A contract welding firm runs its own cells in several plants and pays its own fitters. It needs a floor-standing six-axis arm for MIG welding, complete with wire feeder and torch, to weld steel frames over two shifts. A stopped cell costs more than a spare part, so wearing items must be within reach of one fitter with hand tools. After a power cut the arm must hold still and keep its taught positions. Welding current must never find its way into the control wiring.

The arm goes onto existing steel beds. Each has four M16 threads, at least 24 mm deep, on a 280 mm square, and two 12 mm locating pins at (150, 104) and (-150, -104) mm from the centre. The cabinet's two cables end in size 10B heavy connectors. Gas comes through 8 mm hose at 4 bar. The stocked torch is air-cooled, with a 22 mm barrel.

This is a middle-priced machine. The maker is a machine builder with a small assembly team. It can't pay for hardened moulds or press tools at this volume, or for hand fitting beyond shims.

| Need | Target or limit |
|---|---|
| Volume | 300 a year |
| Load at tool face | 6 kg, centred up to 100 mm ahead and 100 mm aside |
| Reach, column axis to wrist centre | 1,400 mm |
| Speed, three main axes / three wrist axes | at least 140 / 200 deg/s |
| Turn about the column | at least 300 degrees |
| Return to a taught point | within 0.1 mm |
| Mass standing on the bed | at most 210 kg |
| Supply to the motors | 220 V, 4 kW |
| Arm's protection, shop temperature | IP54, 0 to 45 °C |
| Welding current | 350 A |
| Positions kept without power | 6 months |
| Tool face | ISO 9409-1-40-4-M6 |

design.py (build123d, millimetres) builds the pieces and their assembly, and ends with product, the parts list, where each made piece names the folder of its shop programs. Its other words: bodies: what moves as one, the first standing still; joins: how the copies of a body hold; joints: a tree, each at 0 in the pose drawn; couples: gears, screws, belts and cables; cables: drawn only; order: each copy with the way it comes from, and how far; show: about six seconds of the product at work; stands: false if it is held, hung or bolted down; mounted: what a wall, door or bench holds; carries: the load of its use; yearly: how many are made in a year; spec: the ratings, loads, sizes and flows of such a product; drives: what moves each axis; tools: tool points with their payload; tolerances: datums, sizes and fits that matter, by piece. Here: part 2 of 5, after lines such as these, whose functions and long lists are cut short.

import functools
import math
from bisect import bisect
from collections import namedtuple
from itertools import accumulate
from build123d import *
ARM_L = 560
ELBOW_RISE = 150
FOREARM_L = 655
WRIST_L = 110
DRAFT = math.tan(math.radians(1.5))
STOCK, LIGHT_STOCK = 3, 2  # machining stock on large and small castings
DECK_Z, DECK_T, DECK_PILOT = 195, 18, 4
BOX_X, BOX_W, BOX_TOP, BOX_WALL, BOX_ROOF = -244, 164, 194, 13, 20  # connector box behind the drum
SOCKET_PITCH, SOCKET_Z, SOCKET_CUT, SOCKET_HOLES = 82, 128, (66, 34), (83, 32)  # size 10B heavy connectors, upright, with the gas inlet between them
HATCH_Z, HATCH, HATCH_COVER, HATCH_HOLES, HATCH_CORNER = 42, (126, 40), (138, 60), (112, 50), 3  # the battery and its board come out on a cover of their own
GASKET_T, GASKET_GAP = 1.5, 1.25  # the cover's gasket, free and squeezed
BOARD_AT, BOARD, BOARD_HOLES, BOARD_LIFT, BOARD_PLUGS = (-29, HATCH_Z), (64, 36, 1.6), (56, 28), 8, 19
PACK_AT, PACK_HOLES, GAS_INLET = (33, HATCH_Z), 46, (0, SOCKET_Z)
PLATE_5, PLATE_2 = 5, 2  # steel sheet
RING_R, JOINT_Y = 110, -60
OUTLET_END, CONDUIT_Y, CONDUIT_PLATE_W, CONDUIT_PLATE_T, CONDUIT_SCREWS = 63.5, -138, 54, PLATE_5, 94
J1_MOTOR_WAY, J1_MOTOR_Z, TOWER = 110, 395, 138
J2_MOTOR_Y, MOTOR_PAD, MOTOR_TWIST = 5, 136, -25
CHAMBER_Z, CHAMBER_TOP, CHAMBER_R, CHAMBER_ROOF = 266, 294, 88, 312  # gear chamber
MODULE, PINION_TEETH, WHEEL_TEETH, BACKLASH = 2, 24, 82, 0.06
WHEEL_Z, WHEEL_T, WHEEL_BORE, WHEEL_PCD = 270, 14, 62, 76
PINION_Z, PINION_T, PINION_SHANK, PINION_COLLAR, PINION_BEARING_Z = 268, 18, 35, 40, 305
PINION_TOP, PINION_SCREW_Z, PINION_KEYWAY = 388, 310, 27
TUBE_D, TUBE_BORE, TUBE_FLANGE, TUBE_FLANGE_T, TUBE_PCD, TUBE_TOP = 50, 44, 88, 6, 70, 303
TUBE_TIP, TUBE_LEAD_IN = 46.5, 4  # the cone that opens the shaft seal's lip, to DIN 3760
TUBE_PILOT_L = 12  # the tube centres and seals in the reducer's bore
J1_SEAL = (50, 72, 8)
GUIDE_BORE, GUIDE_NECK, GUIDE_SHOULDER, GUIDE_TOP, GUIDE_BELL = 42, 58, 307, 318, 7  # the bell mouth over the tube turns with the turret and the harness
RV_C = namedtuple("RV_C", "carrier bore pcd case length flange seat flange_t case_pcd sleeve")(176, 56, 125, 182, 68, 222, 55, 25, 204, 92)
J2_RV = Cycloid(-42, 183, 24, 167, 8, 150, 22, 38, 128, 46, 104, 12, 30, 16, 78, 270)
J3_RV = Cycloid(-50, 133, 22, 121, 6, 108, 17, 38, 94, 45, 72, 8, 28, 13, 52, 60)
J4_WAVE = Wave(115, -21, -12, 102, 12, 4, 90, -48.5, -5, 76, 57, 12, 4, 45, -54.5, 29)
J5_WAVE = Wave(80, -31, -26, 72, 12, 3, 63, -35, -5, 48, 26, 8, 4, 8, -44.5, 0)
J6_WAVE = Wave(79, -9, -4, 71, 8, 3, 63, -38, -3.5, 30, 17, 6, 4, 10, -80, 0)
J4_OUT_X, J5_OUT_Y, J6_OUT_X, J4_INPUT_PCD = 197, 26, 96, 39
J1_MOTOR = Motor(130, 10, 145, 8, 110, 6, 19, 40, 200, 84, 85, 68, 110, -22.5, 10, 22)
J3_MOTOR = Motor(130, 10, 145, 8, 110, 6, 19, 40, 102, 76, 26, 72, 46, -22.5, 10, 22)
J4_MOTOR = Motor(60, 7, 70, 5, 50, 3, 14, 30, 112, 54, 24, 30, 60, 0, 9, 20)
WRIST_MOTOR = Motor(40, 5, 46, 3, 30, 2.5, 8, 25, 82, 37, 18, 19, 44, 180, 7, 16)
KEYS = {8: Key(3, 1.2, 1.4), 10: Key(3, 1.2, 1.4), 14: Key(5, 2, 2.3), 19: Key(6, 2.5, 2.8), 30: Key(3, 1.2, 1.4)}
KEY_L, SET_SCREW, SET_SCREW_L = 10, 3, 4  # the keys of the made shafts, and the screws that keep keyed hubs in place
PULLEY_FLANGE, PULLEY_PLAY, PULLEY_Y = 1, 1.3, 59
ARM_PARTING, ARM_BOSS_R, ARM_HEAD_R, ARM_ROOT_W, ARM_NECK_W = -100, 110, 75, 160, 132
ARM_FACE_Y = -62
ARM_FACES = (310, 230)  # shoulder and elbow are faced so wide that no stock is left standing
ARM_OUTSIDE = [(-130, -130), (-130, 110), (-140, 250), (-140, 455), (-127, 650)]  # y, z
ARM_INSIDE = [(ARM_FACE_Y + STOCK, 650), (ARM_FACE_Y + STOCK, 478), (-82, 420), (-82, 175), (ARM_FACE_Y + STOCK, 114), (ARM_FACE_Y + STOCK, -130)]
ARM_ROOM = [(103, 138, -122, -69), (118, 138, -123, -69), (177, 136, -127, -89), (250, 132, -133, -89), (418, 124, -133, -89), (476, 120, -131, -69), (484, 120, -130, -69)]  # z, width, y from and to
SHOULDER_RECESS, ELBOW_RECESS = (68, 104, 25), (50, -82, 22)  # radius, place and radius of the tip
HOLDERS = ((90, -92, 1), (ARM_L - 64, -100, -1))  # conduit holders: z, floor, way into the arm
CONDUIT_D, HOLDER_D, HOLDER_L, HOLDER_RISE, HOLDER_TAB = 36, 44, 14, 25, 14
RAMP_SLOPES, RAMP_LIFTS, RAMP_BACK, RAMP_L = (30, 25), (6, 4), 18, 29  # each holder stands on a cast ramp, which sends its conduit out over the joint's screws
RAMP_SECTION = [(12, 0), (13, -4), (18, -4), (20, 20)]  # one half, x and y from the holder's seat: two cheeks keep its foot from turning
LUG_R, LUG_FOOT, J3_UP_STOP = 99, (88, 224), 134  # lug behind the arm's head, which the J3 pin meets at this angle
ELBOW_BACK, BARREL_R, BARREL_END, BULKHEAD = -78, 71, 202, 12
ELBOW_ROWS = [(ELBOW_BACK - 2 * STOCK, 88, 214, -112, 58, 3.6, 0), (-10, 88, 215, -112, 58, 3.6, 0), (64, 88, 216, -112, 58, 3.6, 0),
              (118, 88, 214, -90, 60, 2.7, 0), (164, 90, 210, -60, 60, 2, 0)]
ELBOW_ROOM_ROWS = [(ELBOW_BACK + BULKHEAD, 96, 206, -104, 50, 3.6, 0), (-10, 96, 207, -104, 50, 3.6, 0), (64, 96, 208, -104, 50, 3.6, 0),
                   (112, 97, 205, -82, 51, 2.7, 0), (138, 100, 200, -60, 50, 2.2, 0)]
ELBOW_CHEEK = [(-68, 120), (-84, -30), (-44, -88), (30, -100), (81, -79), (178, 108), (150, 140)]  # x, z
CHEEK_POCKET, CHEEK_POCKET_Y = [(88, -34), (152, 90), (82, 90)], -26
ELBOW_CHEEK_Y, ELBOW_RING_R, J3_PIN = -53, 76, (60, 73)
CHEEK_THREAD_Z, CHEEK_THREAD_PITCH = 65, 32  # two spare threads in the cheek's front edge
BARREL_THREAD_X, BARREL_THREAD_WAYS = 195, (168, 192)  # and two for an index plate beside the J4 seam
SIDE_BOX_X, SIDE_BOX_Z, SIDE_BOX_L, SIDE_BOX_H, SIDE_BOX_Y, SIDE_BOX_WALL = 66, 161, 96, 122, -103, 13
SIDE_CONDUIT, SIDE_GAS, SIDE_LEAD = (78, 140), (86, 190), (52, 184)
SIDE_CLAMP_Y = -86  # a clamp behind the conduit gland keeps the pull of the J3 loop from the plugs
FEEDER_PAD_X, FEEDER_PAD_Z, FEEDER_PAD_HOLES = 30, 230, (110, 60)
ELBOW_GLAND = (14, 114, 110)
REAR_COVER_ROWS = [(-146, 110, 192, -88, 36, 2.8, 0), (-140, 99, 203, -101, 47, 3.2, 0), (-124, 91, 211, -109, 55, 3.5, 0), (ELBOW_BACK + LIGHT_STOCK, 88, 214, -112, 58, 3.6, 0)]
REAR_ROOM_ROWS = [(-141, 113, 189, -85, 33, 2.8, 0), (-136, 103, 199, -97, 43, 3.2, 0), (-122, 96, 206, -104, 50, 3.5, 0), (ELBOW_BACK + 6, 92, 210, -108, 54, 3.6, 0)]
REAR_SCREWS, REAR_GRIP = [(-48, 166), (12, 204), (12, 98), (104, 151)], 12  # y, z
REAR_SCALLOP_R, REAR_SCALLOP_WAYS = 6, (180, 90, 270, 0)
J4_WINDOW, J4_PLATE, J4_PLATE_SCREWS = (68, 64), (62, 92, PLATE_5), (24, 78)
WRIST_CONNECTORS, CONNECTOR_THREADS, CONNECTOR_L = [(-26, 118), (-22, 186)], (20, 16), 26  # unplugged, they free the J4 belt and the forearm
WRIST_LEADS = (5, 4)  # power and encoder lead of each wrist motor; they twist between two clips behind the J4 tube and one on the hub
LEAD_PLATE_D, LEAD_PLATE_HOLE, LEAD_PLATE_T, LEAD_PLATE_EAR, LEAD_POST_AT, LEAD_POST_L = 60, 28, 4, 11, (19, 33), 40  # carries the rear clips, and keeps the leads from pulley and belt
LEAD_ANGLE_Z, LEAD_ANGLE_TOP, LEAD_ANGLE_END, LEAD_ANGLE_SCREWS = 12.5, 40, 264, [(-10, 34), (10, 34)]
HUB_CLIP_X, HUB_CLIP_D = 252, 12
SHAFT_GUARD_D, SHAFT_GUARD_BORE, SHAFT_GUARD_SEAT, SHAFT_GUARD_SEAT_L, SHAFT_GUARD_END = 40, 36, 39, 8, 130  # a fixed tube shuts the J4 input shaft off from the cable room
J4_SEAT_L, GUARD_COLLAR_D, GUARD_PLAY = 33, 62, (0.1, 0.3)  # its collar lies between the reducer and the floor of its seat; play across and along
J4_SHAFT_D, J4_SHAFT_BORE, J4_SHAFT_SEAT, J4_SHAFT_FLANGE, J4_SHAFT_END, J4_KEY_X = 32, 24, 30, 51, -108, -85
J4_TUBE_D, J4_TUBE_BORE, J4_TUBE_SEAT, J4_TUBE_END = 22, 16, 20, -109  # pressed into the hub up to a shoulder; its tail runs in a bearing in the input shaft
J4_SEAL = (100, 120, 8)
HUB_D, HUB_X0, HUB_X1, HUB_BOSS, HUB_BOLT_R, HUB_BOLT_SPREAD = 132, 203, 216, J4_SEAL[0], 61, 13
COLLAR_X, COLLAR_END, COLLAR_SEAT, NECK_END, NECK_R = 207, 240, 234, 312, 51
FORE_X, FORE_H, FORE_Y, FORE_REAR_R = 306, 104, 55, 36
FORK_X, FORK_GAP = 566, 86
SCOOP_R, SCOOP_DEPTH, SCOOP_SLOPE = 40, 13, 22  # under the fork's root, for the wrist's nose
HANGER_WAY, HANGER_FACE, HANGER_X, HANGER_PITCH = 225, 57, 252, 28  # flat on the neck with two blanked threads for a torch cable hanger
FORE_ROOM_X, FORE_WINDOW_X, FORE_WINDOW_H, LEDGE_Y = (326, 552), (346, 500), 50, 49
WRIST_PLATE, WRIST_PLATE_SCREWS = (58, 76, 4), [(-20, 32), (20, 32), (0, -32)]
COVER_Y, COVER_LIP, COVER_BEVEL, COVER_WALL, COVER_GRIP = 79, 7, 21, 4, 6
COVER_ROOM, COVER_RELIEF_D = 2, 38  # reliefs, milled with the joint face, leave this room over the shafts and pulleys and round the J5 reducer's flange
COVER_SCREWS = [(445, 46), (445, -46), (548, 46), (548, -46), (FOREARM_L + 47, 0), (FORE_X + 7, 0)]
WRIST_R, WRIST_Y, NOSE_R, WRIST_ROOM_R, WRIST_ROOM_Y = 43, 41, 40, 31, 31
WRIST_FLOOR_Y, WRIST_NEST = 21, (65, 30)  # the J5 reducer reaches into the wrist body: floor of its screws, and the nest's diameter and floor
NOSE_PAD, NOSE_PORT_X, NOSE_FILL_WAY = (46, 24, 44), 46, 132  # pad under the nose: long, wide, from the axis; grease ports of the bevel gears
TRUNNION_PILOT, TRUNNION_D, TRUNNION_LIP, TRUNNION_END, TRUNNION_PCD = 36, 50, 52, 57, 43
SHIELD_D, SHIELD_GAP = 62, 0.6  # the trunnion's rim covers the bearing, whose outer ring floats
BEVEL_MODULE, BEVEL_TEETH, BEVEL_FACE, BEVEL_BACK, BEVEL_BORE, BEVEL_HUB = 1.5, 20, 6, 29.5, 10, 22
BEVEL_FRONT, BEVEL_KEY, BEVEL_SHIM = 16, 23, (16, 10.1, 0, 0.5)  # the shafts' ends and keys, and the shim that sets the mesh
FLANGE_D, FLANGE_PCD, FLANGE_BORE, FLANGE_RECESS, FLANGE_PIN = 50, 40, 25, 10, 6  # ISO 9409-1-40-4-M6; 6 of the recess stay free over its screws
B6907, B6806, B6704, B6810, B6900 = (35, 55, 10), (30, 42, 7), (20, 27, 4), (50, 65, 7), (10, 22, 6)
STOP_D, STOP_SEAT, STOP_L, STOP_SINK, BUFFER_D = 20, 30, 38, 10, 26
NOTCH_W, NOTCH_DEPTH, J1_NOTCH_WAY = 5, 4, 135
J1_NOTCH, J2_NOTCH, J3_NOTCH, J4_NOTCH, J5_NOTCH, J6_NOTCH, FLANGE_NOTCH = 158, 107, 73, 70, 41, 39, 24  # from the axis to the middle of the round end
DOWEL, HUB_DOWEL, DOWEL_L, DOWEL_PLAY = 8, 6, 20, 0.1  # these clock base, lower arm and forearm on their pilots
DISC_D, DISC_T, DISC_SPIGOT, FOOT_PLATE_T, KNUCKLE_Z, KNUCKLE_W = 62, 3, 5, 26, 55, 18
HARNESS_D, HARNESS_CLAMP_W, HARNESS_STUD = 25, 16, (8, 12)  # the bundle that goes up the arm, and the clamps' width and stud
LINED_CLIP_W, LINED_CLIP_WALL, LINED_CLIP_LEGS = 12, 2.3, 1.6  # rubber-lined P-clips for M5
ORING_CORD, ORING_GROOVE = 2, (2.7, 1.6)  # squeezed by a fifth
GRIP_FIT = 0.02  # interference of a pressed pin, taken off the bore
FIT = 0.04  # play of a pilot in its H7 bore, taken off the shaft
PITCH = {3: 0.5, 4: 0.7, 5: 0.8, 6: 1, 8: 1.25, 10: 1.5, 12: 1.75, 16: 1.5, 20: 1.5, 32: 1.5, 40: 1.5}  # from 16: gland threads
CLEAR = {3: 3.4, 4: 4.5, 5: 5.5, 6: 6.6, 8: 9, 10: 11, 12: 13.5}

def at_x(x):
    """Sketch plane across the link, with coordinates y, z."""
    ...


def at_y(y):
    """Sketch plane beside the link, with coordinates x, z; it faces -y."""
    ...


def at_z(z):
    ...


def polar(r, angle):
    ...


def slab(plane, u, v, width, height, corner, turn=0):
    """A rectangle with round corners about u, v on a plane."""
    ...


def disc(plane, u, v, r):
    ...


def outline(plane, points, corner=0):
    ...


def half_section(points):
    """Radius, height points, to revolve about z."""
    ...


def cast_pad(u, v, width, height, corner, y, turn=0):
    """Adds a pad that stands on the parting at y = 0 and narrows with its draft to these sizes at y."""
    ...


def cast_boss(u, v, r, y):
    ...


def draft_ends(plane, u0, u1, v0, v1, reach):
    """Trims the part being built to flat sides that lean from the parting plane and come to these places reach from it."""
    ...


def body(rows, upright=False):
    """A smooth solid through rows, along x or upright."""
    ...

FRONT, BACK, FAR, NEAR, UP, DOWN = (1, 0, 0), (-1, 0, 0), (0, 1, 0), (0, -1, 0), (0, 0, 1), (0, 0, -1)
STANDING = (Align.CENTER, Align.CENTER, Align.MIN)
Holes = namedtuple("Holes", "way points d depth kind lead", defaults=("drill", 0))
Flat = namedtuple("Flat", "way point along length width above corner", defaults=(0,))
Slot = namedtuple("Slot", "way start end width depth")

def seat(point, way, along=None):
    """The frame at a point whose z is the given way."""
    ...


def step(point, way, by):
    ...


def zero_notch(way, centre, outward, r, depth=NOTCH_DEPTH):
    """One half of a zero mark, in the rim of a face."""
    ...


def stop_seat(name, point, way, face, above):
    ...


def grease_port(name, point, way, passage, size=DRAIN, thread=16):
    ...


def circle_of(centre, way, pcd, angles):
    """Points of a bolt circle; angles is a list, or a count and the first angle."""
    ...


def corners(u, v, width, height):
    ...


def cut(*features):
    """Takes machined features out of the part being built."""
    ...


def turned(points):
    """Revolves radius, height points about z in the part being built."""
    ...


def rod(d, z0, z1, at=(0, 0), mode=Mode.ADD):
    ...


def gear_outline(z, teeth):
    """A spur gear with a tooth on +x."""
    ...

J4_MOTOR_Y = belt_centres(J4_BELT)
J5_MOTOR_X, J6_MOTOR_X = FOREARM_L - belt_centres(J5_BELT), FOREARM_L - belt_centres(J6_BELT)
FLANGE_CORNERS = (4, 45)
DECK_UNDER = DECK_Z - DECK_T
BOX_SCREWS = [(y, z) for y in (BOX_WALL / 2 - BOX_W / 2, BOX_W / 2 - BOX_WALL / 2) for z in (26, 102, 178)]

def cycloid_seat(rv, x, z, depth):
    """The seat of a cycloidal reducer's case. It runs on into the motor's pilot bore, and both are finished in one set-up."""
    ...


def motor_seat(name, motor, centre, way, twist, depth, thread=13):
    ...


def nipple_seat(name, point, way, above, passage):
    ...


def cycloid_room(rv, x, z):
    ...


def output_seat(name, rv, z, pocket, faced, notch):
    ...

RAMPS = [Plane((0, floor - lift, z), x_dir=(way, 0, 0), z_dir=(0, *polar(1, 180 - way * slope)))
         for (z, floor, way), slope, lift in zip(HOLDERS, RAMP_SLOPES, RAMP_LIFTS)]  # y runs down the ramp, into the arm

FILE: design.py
ARM_CUTS = {
    **output_seat("shoulder", J2_RV, 0, 190, ARM_FACES[0], J2_NOTCH),
    **output_seat("elbow", J3_RV, ARM_L, 137, ARM_FACES[1], J3_NOTCH),
    **{joint + " holder screw": Holes(tuple(ramp.z_dir), [step(ramp.origin, ramp.y_dir, -HOLDER_TAB)], 5, 10, "tap") for joint, ramp in zip(("shoulder", "elbow"), RAMPS)},
}


def arm_outline(y, inset):
    with BuildSketch(at_y(y)) as s:
        Circle(ARM_BOSS_R - inset)
        Polygon((inset - ARM_ROOT_W / 2, 0), (ARM_ROOT_W / 2 - inset, 0), (ARM_NECK_W / 2 - inset, ARM_L), (inset - ARM_NECK_W / 2, ARM_L), align=None)
        with Locations((0, ARM_L)):
            Circle(ARM_HEAD_R - inset)
        fillet([v for v in s.vertices() if 20 < v.Y < ARM_L - 5 and abs(v.X) > 20], 110 + inset)
    return s.sketch


def stop_lug(y):
    """Its upper face is radial, and touches the J3 pin's buffer at the stop."""
    way = math.degrees(math.atan2(J3_PIN[1], J3_PIN[0]) + math.asin(BUFFER_D / 2 / math.hypot(*J3_PIN))) + J3_UP_STOP
    points = [polar(ARM_HEAD_R - 15, way), polar(LUG_R, way), polar(LUG_R, way + 9), polar(*LUG_FOOT), polar(ARM_HEAD_R - 15, LUG_FOOT[1])]
    with BuildSketch(at_y(y)) as s:
        Polygon(*[(x, ARM_L + z) for x, z in points], align=None)
        fillet(s.vertices(), 3)
        offset(amount=DRAFT * (ARM_FACE_Y - y))
    return s.sketch


def recess(y, z, sizes):
    """The drop-shaped recess round a joint's screws."""
    r, tip, tip_r = sizes
    lean = math.degrees(math.asin((r - tip_r) / tip))
    (a, b), (c, d), way = polar(r, lean), polar(tip_r, lean), math.copysign(1, tip)
    with BuildSketch(at_y(y)) as s:
        with BuildLine():
            ThreePointArc((-a, z + b), (0, z - way * r), (a, z + b))
            Line((a, z + b), (c, z + tip + d))
            ThreePointArc((c, z + tip + d), (0, z + tip + way * tip_r), (-c, z + tip + d))
            Line((-c, z + tip + d), (-a, z + b))
        make_face()
    return s.sketch


@functools.cache
def arm_body():
    with BuildPart() as arm:
        loft([arm_outline(ARM_PARTING + dy, DRAFT * abs(dy)) for dy in (-50, 0, 50)], ruled=True)
        extrude(outline(at_x(0), ARM_OUTSIDE + ARM_INSIDE), 150, both=True, mode=Mode.INTERSECT)
        flats = [f for f in arm.faces() if f.geom_type == GeomType.PLANE and f.normal_at().Y < -0.9]
        fillet([e for f in flats for e in f.edges() if sum(e in g.edges() for g in flats) == 1], 7)
        loft([stop_lug(ARM_PARTING), stop_lug(ARM_FACE_Y + STOCK)], ruled=True)
        for rv, z, pocket in ((J2_RV, 0, 190), (J3_RV, ARM_L, 137)):
            extrude(disc(at_y(ARM_FACE_Y + STOCK), 0, z, pocket / 2 - STOCK), ARM_FACE_Y + rv.out_h - rv.seat_y - 5, taper=2, mode=Mode.SUBTRACT)
    return arm.part


@functools.cache
def arm_room():
    """The two recesses, and the cable way between them."""
    with BuildPart() as room:
        loft([slab(at_z(z), 0, (y0 + y1) / 2, width, y1 - y0, 8) for z, width, y0, y1 in ARM_ROOM], ruled=True)
        for rv, z, sizes, (holder_z, floor, way), ramp in zip((J2_RV, J3_RV), (0, ARM_L), (SHOULDER_RECESS, ELBOW_RECESS), HOLDERS, RAMPS):
            top = rv.seat_y - rv.out_h - rv.web - STOCK
            extrude(recess(top, z, sizes), top + 165, dir=NEAR, taper=1.2)
            with BuildSketch(at_y(floor)):  # deeper at the tip, for the conduit holder
                add(recess(0, z, sizes).face().rotate(Axis.X, -90))
                with Locations((0, holder_z - way * (RAMP_BACK + 100))):
                    Rectangle(200, 200, mode=Mode.SUBTRACT)
            extrude(amount=floor - top)
            crest = ramp.origin - ramp.y_dir * RAMP_BACK / abs(ramp.y_dir.Z)
            extrude(outline(at_z(crest.Z), [(side * x, crest.Y + y) for side in (-1, 1) for x, y in RAMP_SECTION[::side]]), RAMP_L, dir=ramp.y_dir, mode=Mode.SUBTRACT)
    return room.part


def make_lower_arm():
    with BuildPart() as arm:
        add(arm_body())
        add(arm_room(), mode=Mode.SUBTRACT)
        cut(*ARM_CUTS.values())
    return arm.part


# ---------------------------------------------------------------- Elbow
J4_SEAT_X = J4_OUT_X + J4_WAVE.flange_z0
SIDE_SCREWS = corners(SIDE_BOX_X, SIDE_BOX_Z, SIDE_BOX_L - 16, SIDE_BOX_H - 16)
FEEDER_PAD_SCREWS = corners(FEEDER_PAD_X, 0, *FEEDER_PAD_HOLES)
SIDE_BOX_FLOOR = SIDE_BOX_Z - SIDE_BOX_H / 2 + SIDE_BOX_WALL
CHEEK_FOOT, CHEEK_TOP = [Vector(x, ELBOW_CHEEK_Y / 2, z) for x, z in ELBOW_CHEEK[4:6]]
CHEEK_SPOT = CHEEK_FOOT + (CHEEK_TOP - CHEEK_FOOT) * ((CHEEK_THREAD_Z - CHEEK_FOOT.Z) / (CHEEK_TOP.Z - CHEEK_FOOT.Z))
CHEEK_WAY = tuple(Vector(FAR).cross(CHEEK_TOP - CHEEK_FOOT).normalized())
ELBOW_JIG_CUTS = {
    "clamp stud": Holes(DOWN, [(SIDE_CONDUIT[0], SIDE_CLAMP_Y, SIDE_BOX_FLOOR - SIDE_BOX_WALL - 1)], HARNESS_STUD[0], SIDE_BOX_WALL + 1, "tap through"),
    "cheek threads": Holes(CHEEK_WAY, [step(CHEEK_SPOT, FAR, k * CHEEK_THREAD_PITCH / 2) for k in (-1, 1)], 5, 10, "tap"),
    **{f"barrel thread {k + 1}": Holes((0, *polar(1, way)), circle_of((BARREL_THREAD_X, 0, ELBOW_RISE), FRONT, 2 * BARREL_R, [way]), 3, 5, "tap") for k, way in enumerate(BARREL_THREAD_WAYS)},
}
ELBOW_CUTS = {
    "J3 motor face": Holes(FAR, [(0, STOCK + 1, 0)], 170, STOCK + 1, "mill"),
    **motor_seat("J3 motor", J3_MOTOR, (0, 0, 0), FAR, MOTOR_TWIST, J3_MOTOR.pilot_l + 1, 18),
    "gland face": Holes(FAR, [step(ELBOW_GLAND, FAR, STOCK + 1)], 34, STOCK + 1, "mill"),
    "gland passage": Holes(FAR, [ELBOW_GLAND], 20 - PITCH[20], 56),
    "gland thread": Holes(FAR, [ELBOW_GLAND], 20, 12, "tap"),
    "elbow face": Holes(NEAR, [(0, JOINT_Y - STOCK - 1, 0)], 2 * ELBOW_RING_R + 6, STOCK + 1, "mill"),
    **cycloid_seat(J3_RV, 0, 0, -J3_RV.seat_y - J3_MOTOR.pilot_l - 1),
    "J3 zero notch": zero_notch(NEAR, (0, JOINT_Y, 0), BACK, J3_NOTCH),
    "box face": Flat(NEAR, (SIDE_BOX_X, SIDE_BOX_Y, SIDE_BOX_Z), FRONT, SIDE_BOX_L + 6, SIDE_BOX_H + 6, STOCK + 1),
    "box screws": Holes(NEAR, [(x, SIDE_BOX_Y, z) for x, z in SIDE_SCREWS], 4, 8, "tap"),
    **stop_seat("pin", (J3_PIN[0], JOINT_Y, J3_PIN[1]), NEAR, 42, STOCK + 1),
    "barrel face": Flat(FRONT, (BARREL_END, 0, ELBOW_RISE), FAR, 2 * BARREL_R + 4, 2 * BARREL_R + 4, STOCK + 3),
    "J4 flange recess": Holes(FRONT, [(BARREL_END, 0, ELBOW_RISE)], J4_WAVE.flange + 3, BARREL_END - J4_SEAT_X, "mill"),
    "J4 seal seat": Holes(FRONT, [(BARREL_END, 0, ELBOW_RISE)], J4_SEAL[1], J4_SEAL[2], "bore", 0.8),
    "J4 zero notch": zero_notch(FRONT, (BARREL_END, 0, ELBOW_RISE), FAR, J4_NOTCH),
    "J4 reducer seat": Holes(FRONT, [(J4_SEAT_X, 0, ELBOW_RISE)], J4_WAVE.body, J4_SEAT_L, "bore", 0.8),
    "J4 reducer screws": Holes(FRONT, circle_of((J4_SEAT_X, 0, ELBOW_RISE), FRONT, J4_WAVE.pcd, (J4_WAVE.count, 0)), J4_WAVE.screw, 9, "tap"),
    "rear face": Flat(BACK, (ELBOW_BACK, 27, ELBOW_RISE + 3), FAR, 176, 134, 2 * STOCK),
    "shaft hole": Holes(BACK, [(ELBOW_BACK, 0, ELBOW_RISE)], SHAFT_GUARD_SEAT, BULKHEAD, "mill"),
    "bearing seat": Holes(BACK, [(ELBOW_BACK, 0, ELBOW_RISE)], B6806[1], B6806[2] + 1, "bore", 0.5),
    **{name + " connector thread": Holes(BACK, [(ELBOW_BACK, *at)], size, BULKHEAD, "tap through") for name, at, size in zip(("power", "encoder"), WRIST_CONNECTORS, CONNECTOR_THREADS)},
    "lead posts": Holes(BACK, [(ELBOW_BACK, LEAD_POST_AT[0], ELBOW_RISE + k * LEAD_POST_AT[1]) for k in (-1, 1)], 4, BULKHEAD, "tap through"),
    "motor plate screws": Holes(BACK, [(ELBOW_BACK, y, z) for y, z in corners(J4_MOTOR_Y, ELBOW_RISE, *J4_PLATE_SCREWS)], 5, BULKHEAD, "tap through"),
    "cover screws": Holes(BACK, [(ELBOW_BACK, y, z) for y, z in REAR_SCREWS], 4, BULKHEAD, "tap through"),
    **nipple_seat("J3 nipple", (-77, -30, 0), BACK, 8, 26),
    "feeder pads": Flat(UP, (FEEDER_PAD_X, 0, FEEDER_PAD_Z), FRONT, FEEDER_PAD_HOLES[0] + 36, FEEDER_PAD_HOLES[1] + 36, STOCK + 3),
    "feeder screws": Holes(UP, [(x, y, FEEDER_PAD_Z) for x, y in FEEDER_PAD_SCREWS], 8, 16, "tap"),
}


@functools.cache
def elbow_body():
    with BuildPart() as elbow:
        add(body(ELBOW_ROWS))
        loft([disc(at_x(x), 0, ELBOW_RISE, r) for x, r in ((96, 54), (150, BARREL_R), (BARREL_END + 2 * STOCK, BARREL_R))], ruled=True)
        draft_ends(at_y(0), ELBOW_BACK - LIGHT_STOCK, BARREL_END + LIGHT_STOCK, 0, 2 * ELBOW_RISE, 114)
        extrude(outline(at_y(0), ELBOW_CHEEK, 12), -ELBOW_CHEEK_Y, dir=NEAR, taper=1.5)
        extrude(outline(at_y(ELBOW_CHEEK_Y), CHEEK_POCKET, 7), CHEEK_POCKET_Y - ELBOW_CHEEK_Y, dir=FAR, taper=3, mode=Mode.SUBTRACT)
        cast_boss(0, 0, ELBOW_RING_R, JOINT_Y - STOCK)
        cast_boss(0, 0, 80, STOCK)
        cast_boss(*J3_PIN, 19, JOINT_Y - STOCK)
        cast_boss(ELBOW_GLAND[0], ELBOW_GLAND[2], 15, ELBOW_GLAND[1] + STOCK)
        cast_pad(SIDE_BOX_X, SIDE_BOX_Z, SIDE_BOX_L, SIDE_BOX_H, 6, SIDE_BOX_Y - STOCK)
        for side in (-1, 1):
            for y in (-1, 1):
                cast_pad(FEEDER_PAD_X + side * FEEDER_PAD_HOLES[0] / 2, FEEDER_PAD_Z + STOCK - 20, 22, 40, 4, y * (FEEDER_PAD_HOLES[1] / 2 + 12))
    return elbow.part


@functools.cache
def elbow_room():
    with BuildPart() as room:
        add(body(ELBOW_ROOM_ROWS))
        extrude(slab(at_y(-10), SIDE_BOX_X, SIDE_BOX_Z - 3, SIDE_BOX_L - 2 * SIDE_BOX_WALL, SIDE_BOX_H - 2 * SIDE_BOX_WALL - 6, 12), -10 - SIDE_BOX_Y + STOCK)
        extrude(slab(at_x(ELBOW_BACK - 2 * STOCK), J4_MOTOR_Y, ELBOW_RISE, *J4_WINDOW, 4), 33)
        extrude(disc(at_x(130), 0, ELBOW_RISE, J4_WAVE.body / 2 - STOCK), BARREL_END + STOCK - 130)
        extrude(disc(at_x(J4_SEAT_X + STOCK), 0, ELBOW_RISE, J4_WAVE.flange / 2 - 1.5), BARREL_END - J4_SEAT_X)
    return room.part


def make_elbow_housing():
    with BuildPart() as elbow:
        add(elbow_body())
        for room in (elbow_room(), cycloid_room(J3_RV, 0, 0)):
            add(room, mode=Mode.SUBTRACT)
        cut(*ELBOW_CUTS.values(), *ELBOW_JIG_CUTS.values())
    return elbow.part


REAR_COVER_CUTS = {
    "joint face": Flat(FRONT, (ELBOW_BACK, 27, ELBOW_RISE + 1), FAR, 176, 132, LIGHT_STOCK + 1),
    "screw holes": Holes(FRONT, [(ELBOW_BACK, y, z) for y, z in REAR_SCREWS], CLEAR[4], REAR_GRIP),
    "spot faces": Holes(BACK, [(ELBOW_BACK - REAR_GRIP - 1.5, y, z) for y, z in REAR_SCREWS], 8, 1.5, "sink"),
}


def cut_scallops(x, r):
    """Drafted notches from x rearward, one at each screw, open to the outside."""
    for (y, z), way in zip(REAR_SCREWS, REAR_SCALLOP_WAYS):
        u, v = polar(12, way)
        notch = lambda at, more: slab(at_x(at), y + u, z + v, 24 + 2 * (r + more), 2 * (r + more) + 0.2, r + more, way)
        loft([notch(x, 0), notch(x - 80, 80 * DRAFT)], mode=Mode.SUBTRACT)


@functools.cache
def rear_cover_body():
    with BuildPart() as cover:
        add(body(REAR_COVER_ROWS))
        cut_scallops(ELBOW_BACK - REAR_GRIP - 1.5, REAR_SCALLOP_R)
    return cover.part


@functools.cache
def rear_cover_room():
    with BuildPart() as room:
        add(body(REAR_ROOM_ROWS))
        cut_scallops(ELBOW_BACK + 8, REAR_SCALLOP_R + 4)
    return room.part


def make_elbow_rear_cover():
    with BuildPart() as cover:
        add(rear_cover_body())
        add(rear_cover_room(), mode=Mode.SUBTRACT)
        cut(*REAR_COVER_CUTS.values())
    return cover.part


# ---------------------------------------------------------------- Forearm
HUB_BOLT_ANGLES = [quarter + side * HUB_BOLT_SPREAD for quarter in (0, 90, 180, 270) for side in (-1, 1)]
J5_SEAT_Y = J5_OUT_Y - J5_WAVE.flange_z1
HANGER_UP, HANGER_ACROSS = (0, *polar(1, HANGER_WAY)), (0, *polar(1, HANGER_WAY + 90))


def bolt_pocket(way):
    """The four pockets lie where a straight driver passes the forearm's faces"""
    return Flat(way, step((COLLAR_SEAT + 31, 0, 0), way, 54), FRONT, 62, 50, BARREL_R - 53, 6)


def forearm_side(name, way, motor_x):
    y = way[1]
    return {name + " face": Flat(way, ((FORE_X + FOREARM_L + FORE_H / 2) / 2, y * FORE_Y, 0), FRONT, FOREARM_L + FORE_H / 2 - FORE_X + 4, FORE_H + 4, LIGHT_STOCK + 3),
            name + " ledge": Flat(way, (motor_x, y * LEDGE_Y, 0), FRONT, WRIST_PLATE[0] + 10, WRIST_PLATE[1] + 3, FORE_Y - LEDGE_Y, 5.5),
            name + " bolt pocket": bolt_pocket(way),
            name + " plate screws": Holes(way, [(motor_x + u, y * LEDGE_Y, -y * v) for u, v in WRIST_PLATE_SCREWS], 4, 9, "tap through"),
            name + " cover screws": Holes(way, [(x, y * FORE_Y, z) for x, z in COVER_SCREWS], 4, 8, "tap")}

FOREARM_CUTS = {
    **forearm_side("J5 side", FAR, J5_MOTOR_X),
    "J5 flange recess": Holes(FAR, [(FOREARM_L, FORE_Y, 0)], J5_WAVE.flange + 1, FORE_Y - J5_SEAT_Y, "mill"),
    "J5 reducer seat": Holes(FAR, [(FOREARM_L, J5_SEAT_Y, 0)], J5_WAVE.body, J5_SEAT_Y - FORK_GAP / 2, "bore", 0.5),
    "J5 reducer screws": Holes(FAR, circle_of((FOREARM_L, J5_SEAT_Y, 0), FAR, J5_WAVE.pcd, (J5_WAVE.count, 15)), J5_WAVE.screw, J5_SEAT_Y - FORK_GAP / 2, "tap through"),
    **forearm_side("J6 side", NEAR, J6_MOTOR_X),
    "trunnion hole": Holes(NEAR, [(FOREARM_L, -FORE_Y, 0)], J5_WAVE.body + 0.5, FORE_Y - FORK_GAP / 2, "mill"),  # lets the boring head through to the reducer's seat
    "bearing seat": Holes(NEAR, [(FOREARM_L, -FORE_Y, 0)], B6810[1], B6810[2] + 0.5, "bore", 0.5),
    "upper bolt pocket": bolt_pocket(UP),
    "lower bolt pocket": bolt_pocket(DOWN),
    "J5 zero notch": Slot(UP, (FOREARM_L, FORK_GAP / 2 - NOTCH_W, FORE_H / 2), (FOREARM_L, FORK_GAP / 2 + NOTCH_W / 2, FORE_H / 2), NOTCH_W, FORE_H / 2 - J5_NOTCH),
    "hanger threads": Holes(HANGER_UP, [step(step((HANGER_X, 0, 0), HANGER_UP, HANGER_FACE), HANGER_ACROSS, k * HANGER_PITCH / 2) for k in (-1, 1)], 5, 8, "tap"),
    "collar face": Flat(BACK, (COLLAR_X, 0, 0), FAR, 2 * BARREL_R + 4, 2 * BARREL_R + 4, LIGHT_STOCK + 3),
    "hub seat": Holes(BACK, [(COLLAR_X, 0, 0)], HUB_D, HUB_X1 - COLLAR_X, "bore", 0.8),
    "dowel hole": Holes(BACK, circle_of((HUB_X1, 0, 0), BACK, 2 * HUB_BOLT_R, [45]), HUB_DOWEL + DOWEL_PLAY, 9),
    "J4 zero notch": zero_notch(BACK, (COLLAR_X, 0, 0), FAR, J4_NOTCH),
    "bolt holes": Holes(BACK, circle_of((HUB_X1, 0, 0), BACK, 2 * HUB_BOLT_R, HUB_BOLT_ANGLES), CLEAR[6], COLLAR_SEAT - HUB_X1),
}


def fore_outline(y, inset=0):
    """The forearm and its covers from the side: round about the wrist axis."""
    r, corner, rear = FORE_H / 2 - inset, FORE_REAR_R - 0.7 * inset, FORE_X + 0.6 * inset + 0.4 * min(inset, 8)
    with BuildSketch(at_y(y)) as s:
        with BuildLine():
            FilletPolyline((FOREARM_L, r), (rear, r), (rear, -r), (FOREARM_L, -r), radius=corner)
            ThreePointArc((FOREARM_L, -r), (FOREARM_L + r, 0), (FOREARM_L, r))
        make_face()
    return s.sketch


@functools.cache
def forearm_body():
    rim, ridge = FORE_Y + LIGHT_STOCK, FORE_Y + LIGHT_STOCK + DRAFT * FORE_H / 2
    with BuildPart() as fore:
        extrude(fore_outline(70), 140, dir=NEAR)
        extrude(outline(at_x(FORE_X - 1), [(ridge, 0), (rim, 53), (-rim, 53), (-ridge, 0), (-rim, -53), (rim, -53)]), FOREARM_L, dir=FRONT, mode=Mode.INTERSECT)
        with BuildSketch() as neck:
            Polygon((COLLAR_X - 6, 0), (COLLAR_X - 6, BARREL_R), (COLLAR_END, BARREL_R), (COLLAR_END + 14, 61), (NECK_END, NECK_R),
                    (NECK_END + 30, NECK_R - 3), (NECK_END + 30, 0), align=None)
            fillet(neck.vertices().sort_by(Axis.X)[2:5], 14)
        revolve(axis=Axis.X)
        draft_ends(at_z(0), COLLAR_X - LIGHT_STOCK, 2 * FOREARM_L, -FORE_H, FORE_H, BARREL_R + 1)
        gap = lambda z: slab(at_z(z), FORK_X + 100, 0, 200 + 2 * DRAFT * abs(z), FORK_GAP + 2 * DRAFT * abs(z), 16 + DRAFT * abs(z))
        loft([gap(-FORE_H), gap(0), gap(FORE_H)], ruled=True, mode=Mode.SUBTRACT)  # the fork
        with Locations(Pos(FORK_X, 0, SCOOP_DEPTH - FORE_H / 2) * Rot(0, -SCOOP_SLOPE, 0) * Pos(-20, 0, -SCOOP_R)):
            Cylinder(SCOOP_R, 70, rotation=(0, 90, 0), mode=Mode.SUBTRACT)
        flat = [(COLLAR_SEAT + 2, BARREL_R + 2), (COLLAR_END + 2, HANGER_FACE), (NECK_END - 16, HANGER_FACE), (NECK_END - 16, BARREL_R + 2)]
        extrude(outline(Plane((0, 0, 0), FRONT, HANGER_ACROSS), flat), BARREL_R / 2 + 8, both=True, mode=Mode.SUBTRACT)
    return fore.part


@functools.cache
def forearm_room():
    """Cable way in the neck, and the motor room with a window on each side."""
    with BuildPart() as room:
        with BuildSketch():
            Polygon((COLLAR_X - 5, 0), (COLLAR_X - 5, HUB_D / 2 - STOCK), (HUB_X1 - LIGHT_STOCK, HUB_D / 2 - STOCK), (HUB_X1 - LIGHT_STOCK, 46), (COLLAR_END + 14, 46),
                    (NECK_END, 40), (FORE_ROOM_X[0] + 24, 38), (FORE_ROOM_X[0] + 24, 0), align=None)
        revolve(axis=Axis.X)
        extrude(slab(at_y(40), sum(FORE_ROOM_X) / 2, 0, FORE_ROOM_X[1] - FORE_ROOM_X[0], FORE_H - 16, 20), 80)
        extrude(slab(at_y(0), sum(FORE_WINDOW_X) / 2, 0, FORE_WINDOW_X[1] - FORE_WINDOW_X[0], FORE_WINDOW_H, 6), 62, both=True)
    return room.part


def make_forearm():
    with BuildPart() as fore:
        add(forearm_body())
        add(forearm_room(), mode=Mode.SUBTRACT)
        cut(*FOREARM_CUTS.values())
    return fore.part


COVER_RELIEF_Y = LEDGE_Y + WRIST_MOTOR.shaft_l + COVER_ROOM
SIDE_COVER_CUTS = {
    "joint face": Flat(NEAR, ((FORE_X + FOREARM_L + FORE_H / 2) / 2, FORE_Y, 0), FRONT, FOREARM_L + FORE_H / 2 - FORE_X + 4, FORE_H + 4, LIGHT_STOCK + 1),
    "screw holes": Holes(NEAR, [(x, FORE_Y, z) for x, z in COVER_SCREWS], CLEAR[4], COVER_GRIP),
    "flange relief": Holes(NEAR, [(FOREARM_L, FORE_Y, 0)], J5_WAVE.flange + 2 * COVER_ROOM, J5_OUT_Y - J5_WAVE.flange_z0 + COVER_ROOM - FORE_Y, "mill"),
    "pulley reliefs": Holes(NEAR, [(x, COVER_RELIEF_Y - STOCK, 0) for x in (J6_MOTOR_X, J5_MOTOR_X, FOREARM_L)], COVER_RELIEF_D, STOCK, "mill"),
    "counterbores": Holes(FAR, [(x, COVER_Y, z) for x, z in COVER_SCREWS], 7.5, COVER_Y - FORE_Y - COVER_GRIP, "sink"),
}


@functools.cache
def side_cover_body():
    with BuildPart() as cover:
        loft([fore_outline(FORE_Y - LIGHT_STOCK), fore_outline(FORE_Y + COVER_LIP, 0.5), fore_outline(COVER_Y, COVER_BEVEL)], ruled=True)
        fillet(cover.edges().group_by(Axis.Y)[-1], 8)
    return cover.part


@functools.cache
def side_cover_room():
    with BuildPart() as room:
        loft([fore_outline(FORE_Y - 4, COVER_WALL), fore_outline(FORE_Y + COVER_LIP - 2, COVER_WALL + 0.5), fore_outline(COVER_Y - COVER_WALL, COVER_BEVEL + 2)], ruled=True)
        for x, z in COVER_SCREWS:
            loft([disc(at_y(FORE_Y - 5), x, z, 6), disc(at_y(COVER_Y), x, z, 7.5)], mode=Mode.SUBTRACT)
    return room.part


def make_forearm_cover():
    with BuildPart() as cover:
        add(side_cover_body())
        add(side_cover_room(), mode=Mode.SUBTRACT)
        cut(*SIDE_COVER_CUTS.values())
    return cover.part


# ---------------------------------------------------------------- Wrist
NOSE_X = J6_OUT_X + J6_WAVE.flange_z0
WRIST_CUTS = {
    "J5 face": Holes(FAR, [(0, WRIST_Y + 4, 0)], 2 * WRIST_R + 4, 4, "mill"),
    "J5 reducer nest": Holes(FAR, [(0, WRIST_Y, 0)], WRIST_NEST[0], WRIST_Y - WRIST_NEST[1], "mill"),
    "J5 output seat": Holes(FAR, [(0, WRIST_NEST[1], 0)], J5_WAVE.out, WRIST_NEST[1] - J5_OUT_Y, "bore", 0.5),
    "J5 zero notch": zero_notch(FAR, (0, WRIST_Y, 0), UP, J5_NOTCH),
    "J5 output holes": Holes(FAR, circle_of((0, J5_OUT_Y, 0), FAR, J5_WAVE.out_pcd, (J5_WAVE.out_count, 0)), CLEAR[4], J5_OUT_Y - WRIST_FLOOR_Y + LIGHT_STOCK),
    "trunnion face": Holes(NEAR, [(0, -WRIST_Y - 4, 0)], 2 * WRIST_R + 4, 4, "mill"),
    "trunnion seat": Holes(NEAR, [(0, -WRIST_Y, 0)], TRUNNION_PILOT, 13, "bore", 0.5),
    "screw floor": Holes(NEAR, [(0, WRIST_FLOOR_Y - LIGHT_STOCK, 0)], TRUNNION_PILOT - 1, LIGHT_STOCK, "mill"),
    "trunnion screws": Holes(NEAR, circle_of((0, -WRIST_Y, 0), NEAR, TRUNNION_PCD, (6, 0)), 3, 7, "tap"),
    "nose face": Flat(FRONT, (NOSE_X, 0, 0), FAR, 2 * NOSE_R + 4, 2 * NOSE_R + 4, 4),
    "J6 reducer seat": Holes(FRONT, [(NOSE_X, 0, 0)], J6_WAVE.body, 31, "bore", 0.5),
    "J6 reducer screws": Holes(FRONT, circle_of((NOSE_X, 0, 0), FRONT, J6_WAVE.pcd, (J6_WAVE.count, 22.5)), J6_WAVE.screw, 8, "tap"),
    "J6 zero notch": zero_notch(FRONT, (NOSE_X, 0, 0), FAR, J6_NOTCH),
    **grease_port("fill", (NOSE_PORT_X, *polar(NOSE_R, NOSE_FILL_WAY)), (0, *polar(1, NOSE_FILL_WAY)), 14, 8, 11),
    **grease_port("drain", (NOSE_PORT_X, 0, -NOSE_PAD[2]), DOWN, 18, 8, 11),
}


@functools.cache
def wrist_body():
    with BuildPart() as wrist:
        extrude(disc(at_y(0), 0, 0, WRIST_R), WRIST_Y + 4, both=True)
        extrude(disc(at_x(0), 0, 0, NOSE_R), NOSE_X + 4)
        draft_ends(at_z(0), -2 * WRIST_R, NOSE_X + LIGHT_STOCK, -WRIST_Y - LIGHT_STOCK, WRIST_Y + LIGHT_STOCK, WRIST_R + 1)
        extrude(slab(at_z(-NOSE_PAD[2]), NOSE_PORT_X, 0, *NOSE_PAD[:2], 4), 12, taper=-10)
    return wrist.part


@functools.cache
def wrist_room():
    with BuildPart() as room:
        extrude(disc(at_y(WRIST_ROOM_Y - LIGHT_STOCK), 0, 0, WRIST_ROOM_R), 2 * (WRIST_ROOM_Y - LIGHT_STOCK))
        fillet(room.edges().filter_by(GeomType.CIRCLE), 4)
        extrude(disc(at_y(0), 0, 0, TRUNNION_PILOT / 2 - LIGHT_STOCK), WRIST_Y + 4)
        extrude(disc(at_x(0), 0, 0, J6_WAVE.body / 2 - 3.5), NOSE_X + 4)
        extrude(disc(at_y(WRIST_Y), 0, 0, WRIST_NEST[0] / 2 + 5), WRIST_Y - WRIST_FLOOR_Y + LIGHT_STOCK, mode=Mode.SUBTRACT)
    return room.part


def make_wrist_body():
    with BuildPart() as wrist:
        add(wrist_body())
        add(wrist_room(), mode=Mode.SUBTRACT)
        cut(*WRIST_CUTS.values())
    return wrist.part


# ---------------------------------------------------------------- Turned pieces: outside and bore as diameter, from z, to z
Turned = namedtuple("Turned", "outside bore cuts")
EDGE = 0.5  # chamfer on ends and shoulders


def stepped(steps, sign, edge=EDGE):
    """The radius, z points of a row of diameters, with a chamfer on both ends and, except in a bore, on each shoulder that stands out; sign is -1 for a bore."""
    points = []
    for k, (d, z0, z1) in enumerate(steps):
        for z, other, way in ((z0, k - 1, 1), (z1, k + 1, -1)):
            end = not 0 <= other < len(steps)
            proud = d and (end or sign * (d - steps[other][0]) > 4 * EDGE and sign > 0)
            points += [(d / 2 - sign * edge, z), (d / 2, z + way * edge)][::way] if proud else [(d / 2, z)]
    return points


def turn(piece):
    turned(stepped(piece.outside, 1) + stepped(piece.bore, -1)[::-1])


def bolt_circle(z, way, pcd, angles, d, depth, kind="drill"):
    return Holes(way, circle_of((0, 0, z), way, pcd, angles), d, depth, kind)


def key_seat(shaft, z, way=FRONT):
    """The keyway about z in a shaft."""
    key = KEYS[shaft]
    return Slot(way, *[step((0, 0, z + k * (KEY_L - key.width) / 2), way, shaft / 2) for k in (-1, 1)], key.width, key.width - key.out)


TUBE = Turned([(TUBE_FLANGE, -TUBE_FLANGE_T, 0), (RV_C.bore - FIT, 0, DECK_T + TUBE_PILOT_L), (TUBE_D, DECK_T + TUBE_PILOT_L, TUBE_TOP - DECK_UNDER)],
              [(TUBE_BORE, -TUBE_FLANGE_T, TUBE_TOP - DECK_UNDER)], {"flange holes": bolt_circle(-TUBE_FLANGE_T, DOWN, TUBE_PCD, (4, 45), CLEAR[6], TUBE_FLANGE_T)})
TUBE_GROOVE_Z = DECK_T + TUBE_PILOT_L / 2
SHAFT_END_Z = J1_MOTOR_Z - J1_MOTOR.shaft_l
PINION = Turned([(MODULE * (PINION_TEETH + 2), PINION_Z, PINION_Z + PINION_T), (PINION_COLLAR, PINION_Z + PINION_T, PINION_BEARING_Z),
                 (PINION_SHANK + 0.01, PINION_BEARING_Z, PINION_BEARING_Z + B6907[2] + 1), (PINION_SHANK - 1, PINION_BEARING_Z + B6907[2] + 1, PINION_TOP)],
                [(11, PINION_Z, PINION_SCREW_Z), (CLEAR[6], PINION_SCREW_Z, SHAFT_END_Z), (J1_MOTOR.shaft, SHAFT_END_Z, PINION_TOP)], {})
KEYWAY_RELIEF = (J1_MOTOR.shaft + 2 * KEYS[J1_MOTOR.shaft].room + 1, PINION_TOP - PINION_KEYWAY - 4, PINION_TOP - PINION_KEYWAY)
WHEEL = Turned([(MODULE * (WHEEL_TEETH + 2), 0, WHEEL_T)], [(WHEEL_BORE, 0, WHEEL_T)], {"screw holes": bolt_circle(WHEEL_T, UP, WHEEL_PCD, (6, 0), CLEAR[6], WHEEL_T)})
J4_INPUT_X = J4_OUT_X + J4_WAVE.end
J4_SHAFT = Turned([(J4_SHAFT_SEAT - FIT, J4_SHAFT_END, ELBOW_BACK - 1), (J4_SHAFT_SEAT + 0.01, ELBOW_BACK - 1, ELBOW_BACK + B6806[2]), (J4_SHAFT_D, ELBOW_BACK + B6806[2], J4_INPUT_X - 4),
                   (J4_SHAFT_FLANGE, J4_INPUT_X - 4, J4_INPUT_X + 3)],
                  [(B6704[1] - GRIP_FIT, J4_SHAFT_END, J4_SHAFT_END + B6704[2]), (J4_SHAFT_BORE, J4_SHAFT_END + B6704[2], J4_INPUT_X), (J4_WAVE.shaft, J4_INPUT_X, J4_INPUT_X + 3)],
                  {"flange holes": bolt_circle(J4_INPUT_X, UP, J4_INPUT_PCD, (6, 0), CLEAR[3], 4), "keyway": key_seat(J4_SHAFT_SEAT, J4_KEY_X, BACK)})
J4_TUBE_SHOULDER = J4_SHAFT_END + B6704[2] + 1
J4_TUBE = Turned([(J4_TUBE_SEAT - 0.01, J4_TUBE_END, J4_TUBE_SHOULDER), (J4_TUBE_D, J4_TUBE_SHOULDER, J4_OUT_X), (J4_TUBE_SEAT + FIT, J4_OUT_X, HUB_X1)], [(J4_TUBE_BORE, J4_TUBE_END, HUB_X1)], {})
SHAFT_GUARD_TAIL, GUARD_COLLAR_X, GUARD_COLLAR_END = ELBOW_BACK + B6806[2] + 1.5, SHAFT_GUARD_END - SHAFT_GUARD_SEAT_L, J4_OUT_X + J4_WAVE.body_z0 - GUARD_PLAY[1]
SHAFT_GUARD = Turned([(SHAFT_GUARD_SEAT - GUARD_PLAY[0], SHAFT_GUARD_TAIL, SHAFT_GUARD_TAIL + SHAFT_GUARD_SEAT_L), (SHAFT_GUARD_D, SHAFT_GUARD_TAIL + SHAFT_GUARD_SEAT_L, GUARD_COLLAR_X),
                      (SHAFT_GUARD_SEAT + FIT, GUARD_COLLAR_X, SHAFT_GUARD_END)], [(SHAFT_GUARD_BORE, SHAFT_GUARD_TAIL, SHAFT_GUARD_END)], {})
GUARD_COLLAR = Turned([(GUARD_COLLAR_D, GUARD_COLLAR_X, J4_SEAT_X - J4_SEAT_L), (J4_WAVE.body - GUARD_PLAY[0], J4_SEAT_X - J4_SEAT_L, GUARD_COLLAR_END)],
                      [(SHAFT_GUARD_SEAT, GUARD_COLLAR_X, SHAFT_GUARD_END), (SHAFT_GUARD_BORE, SHAFT_GUARD_END, SHAFT_GUARD_END + 3), (J4_SHAFT_FLANGE + 4, SHAFT_GUARD_END + 3, GUARD_COLLAR_END)], {})
HUB_GRIP = 10
HUB = Turned([(HUB_BOSS, J4_OUT_X - 3, HUB_X0), (HUB_D - FIT, HUB_X0, HUB_X1)], [(J4_WAVE.out, J4_OUT_X - 3, J4_OUT_X), (J4_TUBE_SEAT, J4_OUT_X, HUB_X1)],
             {"counterbores": bolt_circle(HUB_X1, UP, J4_WAVE.out_pcd, (J4_WAVE.out_count, 0), 8, HUB_X1 - J4_OUT_X - HUB_GRIP, "sink"),
              "reducer holes": bolt_circle(J4_OUT_X + HUB_GRIP, UP, J4_WAVE.out_pcd, (J4_WAVE.out_count, 0), CLEAR[4], HUB_GRIP),
              "forearm bolts": bolt_circle(HUB_X1, UP, 2 * HUB_BOLT_R, HUB_BOLT_ANGLES, 6, HUB_X1 - HUB_X0, "tap through"),
              "lead angle screws": Holes(UP, [(*s, HUB_X1) for s in LEAD_ANGLE_SCREWS], 4, 8, "tap"),
              "dowel hole": bolt_circle(HUB_X1, UP, 2 * HUB_BOLT_R, [45], HUB_DOWEL - GRIP_FIT, HUB_X1 - HUB_X0, "ream")})
TRUNNION = Turned([(TRUNNION_PILOT - FIT, BEVEL_BACK, WRIST_Y), (TRUNNION_D + 0.01, WRIST_Y, FORE_Y), (TRUNNION_LIP, FORE_Y, FORE_Y + SHIELD_GAP), (SHIELD_D, FORE_Y + SHIELD_GAP, TRUNNION_END)],
                  [(B6900[1], BEVEL_BACK, BEVEL_BACK + B6900[2]), (B6900[1] - 3, BEVEL_BACK + B6900[2], TRUNNION_END - B6900[2]), (B6900[1], TRUNNION_END - B6900[2], TRUNNION_END)],
                  {"screw holes": bolt_circle(TRUNNION_END, UP, TRUNNION_PCD, (6, 0), CLEAR[3], TRUNNION_END - WRIST_Y)})
CROSS_END = J5_OUT_Y - J5_WAVE.end
CROSS_SHAFT = Turned([(BEVEL_BORE - 0.01, BEVEL_FRONT, TRUNNION_END), (13, TRUNNION_END, PULLEY_Y), (WRIST_MOTOR.shaft - 0.02, PULLEY_Y, CROSS_END)], [(0, BEVEL_FRONT, CROSS_END)],
                     {"gear keyway": key_seat(BEVEL_BORE, BEVEL_KEY), "pulley keyway": key_seat(WRIST_MOTOR.shaft, (PULLEY_Y + CROSS_END) / 2),
                      "end thread": bolt_circle(CROSS_END, UP, 0, [0], 3, 8, "tap")})
FLANGE_T = WRIST_L - J6_OUT_X
TOOL_FLANGE = Turned([(FLANGE_D - 0.02, -FLANGE_T - 2, 0)], [(J6_WAVE.out, -FLANGE_T - 2, -FLANGE_T), (6, -FLANGE_T, -FLANGE_RECESS), (FLANGE_BORE, -FLANGE_RECESS, 0)],
                     {"reducer holes": bolt_circle(-FLANGE_RECESS, UP, J6_WAVE.out_pcd, (J6_WAVE.out_count, 0), CLEAR[4], FLANGE_T - FLANGE_RECESS),
                      "tool screws": bolt_circle(0, UP, FLANGE_PCD, FLANGE_CORNERS, 6, FLANGE_T + 2, "tap through"),
                      "pin hole": bolt_circle(0, UP, FLANGE_PCD, [90], FLANGE_PIN, FLANGE_T + 2, "ream"),
                      "zero notch": zero_notch(UP, (0, 0, 0), FRONT, FLANGE_NOTCH, 2 * NOTCH_DEPTH)})
INSULATOR = Turned([(FLANGE_BORE - 0.1, -DISC_SPIGOT, 0), (DISC_D, 0, DISC_T), (FLANGE_BORE - 0.1, DISC_T, DISC_T + 2)], [(0, -DISC_SPIGOT, DISC_T + 2)],
                   {"screw holes": bolt_circle(DISC_T, UP, FLANGE_PCD, FLANGE_CORNERS, CLEAR[6], DISC_T), "pin hole": bolt_circle(DISC_T, UP, FLANGE_PCD, [90], FLANGE_PIN + 0.2, DISC_T)})
STOP_PIN = Turned([(STOP_D - 0.02, -STOP_SEAT, STOP_L)], [(CLEAR[6], -STOP_SEAT, STOP_L - STOP_SINK), (11, STOP_L - STOP_SINK, STOP_L)], {})
GUIDE_Z = CHAMBER_TOP + J1_SEAL[2]
GUIDE = Turned([(J1_SEAL[1] - 0.2, GUIDE_Z, GUIDE_SHOULDER), (GUIDE_NECK, GUIDE_SHOULDER, GUIDE_TOP)], [(TUBE_D + 4, GUIDE_Z, TUBE_TOP + 1), (GUIDE_BORE, TUBE_TOP + 1, GUIDE_TOP)], {})


def turned_piece(piece):
    with BuildPart() as part:
        turn(piece)
        cut(*piece.cuts.values())
    return part.part


def oring_groove(d, z):
    """The groove of an O-ring in a spigot."""
    width, depth = ORING_GROOVE
    revolve(half_section(corners(d / 2, z, 2 * depth, width)), Axis.Z, mode=Mode.SUBTRACT)


def make_j1_cable_tube():
    with BuildPart() as tube:
        turn(TUBE)
        top = TUBE_TOP - DECK_UNDER
        revolve(half_section([(TUBE_TIP / 2, top), (TUBE_D / 2, top - TUBE_LEAD_IN), (TUBE_D / 2, top)]), Axis.Z, mode=Mode.SUBTRACT)
        oring_groove(RV_C.bore, TUBE_GROOVE_Z)
        cut(*TUBE.cuts.values())
    return tube.part


def make_j1_cable_guide():
    with BuildPart() as guide:
        turn(GUIDE)
        with BuildSketch(Plane.XZ):  # bell mouth
            with Locations((GUIDE_BORE / 2 + GUIDE_BELL, GUIDE_TOP - GUIDE_BELL)):
                Rectangle(2 * GUIDE_BELL, GUIDE_BELL, align=(Align.MAX, Align.MIN))
                Circle(GUIDE_BELL, mode=Mode.SUBTRACT)
        revolve(axis=Axis.Z, mode=Mode.SUBTRACT)
    return guide.part


def make_stop_pin():
    return turned_piece(STOP_PIN)


def make_j4_cable_tube():
    return turned_piece(J4_TUBE)


def make_j4_input_shaft():
    return turned_piece(J4_SHAFT)


def make_j4_shaft_guard():
    return turned_piece(SHAFT_GUARD)


def make_j4_guard_collar():
    return turned_piece(GUARD_COLLAR)


def make_j4_hub():
    return turned_piece(HUB)


def make_wrist_trunnion():
    return turned_piece(TRUNNION)


def make_j6_cross_shaft():
    return turned_piece(CROSS_SHAFT)


def make_tool_flange():
    return turned_piece(TOOL_FLANGE)


def make_insulating_disc():
    return turned_piece(INSULATOR)


def cut_teeth(teeth, z, width):
    with BuildPart() as gaps:
        rod(MODULE * (teeth + 4), z, z + width)
        extrude(gear_outline(z, teeth), width, dir=UP, mode=Mode.SUBTRACT)
    add(gaps.part, mode=Mode.SUBTRACT)


def keyway(z0, z1, shaft):
    """Cuts a hub's keyway, toward +x."""
    width, _, room = KEYS[shaft]
    extrude(outline(at_z(z0), corners((shaft / 2 + room) / 2, 0, shaft / 2 + room, width)), z1 - z0, dir=UP, mode=Mode.SUBTRACT)


def make_j1_pinion():
    with BuildPart() as pinion:
        turn(PINION)
        cut_teeth(PINION_TEETH, PINION_Z, PINION_T)
        rod(*KEYWAY_RELIEF, mode=Mode.SUBTRACT)
        keyway(PINION_TOP - PINION_KEYWAY, PINION_TOP, J1_MOTOR.shaft)
    return pinion.part


def make_j1_centre_gear():
    with BuildPart() as wheel:
        turn(WHEEL)
        cut_teeth(WHEEL_TEETH, 0, WHEEL_T)
        cut(*WHEEL.cuts.values())
    return wheel.part


# ---------------------------------------------------------------- Sheet pieces: flat on z = 0, cut by laser, threads drilled and tapped after
def tapped(spots, size, thickness):
    return Holes(UP, [(u, v, thickness) for u, v in spots], size, thickness, "tap through")


def pierce(spots, d, thickness):
    with Locations(*[(u, v, 0) for u, v in spots]):
        Cylinder(d / 2, thickness, align=STANDING, mode=Mode.SUBTRACT)


def slots(spots, d, travel, thickness):
    with BuildSketch() as s:
        with Locations(*spots):
            SlotCenterToCenter(travel, d)
    extrude(s.sketch, thickness, mode=Mode.SUBTRACT)


SOCKET_YS = (SOCKET_PITCH / 2, -SOCKET_PITCH / 2)
SOCKET_SCREWS = [spot for y in SOCKET_YS for spot in corners(y, SOCKET_Z, *SOCKET_HOLES[::-1])]
HATCH_SCREWS = corners(0, HATCH_Z, *HATCH_HOLES)
BOARD_SCREWS = corners(*BOARD_AT, *BOARD_HOLES)
PACK_SCREWS = [(PACK_AT[0] + k * PACK_HOLES / 2, PACK_AT[1]) for k in (-1, 1)]
CONNECTOR_PLATE_CUTS = {"socket and cover screws": tapped(SOCKET_SCREWS + HATCH_SCREWS, 4, PLATE_5), "gas inlet": tapped([GAS_INLET], 16, PLATE_5)}
BATTERY_COVER_CUTS = {"screw holes": Holes(UP, [(*s, PLATE_5) for s in HATCH_SCREWS], CLEAR[4], PLATE_5), "board and pack screws": tapped(BOARD_SCREWS + PACK_SCREWS, 3, PLATE_5)}
CONDUIT_PLATE_CUTS = {"gland": tapped([(0, 0)], 32, CONDUIT_PLATE_T)}
SIDE_PLATE_CUTS = {"conduit gland": tapped([SIDE_CONDUIT], 32, CONDUIT_PLATE_T), "gas outlet": tapped([SIDE_GAS], 16, CONDUIT_PLATE_T), "lead gland": tapped([SIDE_LEAD], 16, CONDUIT_PLATE_T)}
J4_PLATE_CUTS = {"motor screws": tapped([polar(J4_MOTOR.pcd / 2, a) for a in range(45, 360, 90)], J4_MOTOR.screw, J4_PLATE[2])}
WRIST_PLATE_CUTS = {"motor screws": tapped([polar(WRIST_MOTOR.pcd / 2, a) for a in range(45, 360, 90)], WRIST_MOTOR.screw, WRIST_PLATE[2])}


def hatch_outline(sizes):
    return slab(at_z(0), 0, HATCH_Z, *sizes, HATCH_CORNER)


def make_connector_plate():
    with BuildPart() as plate:
        extrude(slab(at_z(0), 0, (BOX_TOP + 10) / 2, BOX_W + 2, BOX_TOP - 14, 5), PLATE_5)
        pierce(BOX_SCREWS, CLEAR[5], PLATE_5)
        for y in SOCKET_YS:
            extrude(slab(at_z(0), y, SOCKET_Z, *SOCKET_CUT[::-1], 2), PLATE_5, mode=Mode.SUBTRACT)
        extrude(hatch_outline(HATCH), PLATE_5, mode=Mode.SUBTRACT)
        cut(*CONNECTOR_PLATE_CUTS.values())
    return plate.part


def make_battery_cover():
    with BuildPart() as cover:
        extrude(hatch_outline(HATCH_COVER), PLATE_5)
        cut(*BATTERY_COVER_CUTS.values())
    return cover.part


def make_battery_cover_gasket():
    with BuildPart() as gasket:
        extrude(hatch_outline(HATCH_COVER), GASKET_T)
        extrude(hatch_outline(HATCH), GASKET_T, mode=Mode.SUBTRACT)
        pierce(HATCH_SCREWS, CLEAR[4], GASKET_T)
    return gasket.part


def clip_axis(d):
    """How far a lined P-clip holds its bundle above the face."""
    return d / 2 + LINED_CLIP_WALL


def clip_screw(d):
    """Where its screw stands beside the bundle."""
    return Pos(0, 10.5 + d / 4)


def rear_clip(row):
    """A clip on the back of the lead plate, half way from a connector to the J4 tube."""
    y, z = WRIST_CONNECTORS[row]
    plug, tube = Vector(y, z - ELBOW_RISE), Vector(0, math.copysign(WRIST_LEADS[0] / 2, z - ELBOW_RISE))
    return seat((plug + tube) / 2, DOWN, (plug - tube) * (-1) ** row)


LEAD_POSTS = [(LEAD_POST_AT[0], k * LEAD_POST_AT[1]) for k in (-1, 1)]
LEAD_PLATE_CUTS = {"clip screws": tapped([tuple((rear_clip(row) * clip_screw(2 * d)).position)[:2] for row, d in enumerate(WRIST_LEADS)], 5, LEAD_PLATE_T)}
HUB_CLIP = seat((HUB_CLIP_X, 0, LEAD_ANGLE_Z), DOWN, FRONT)
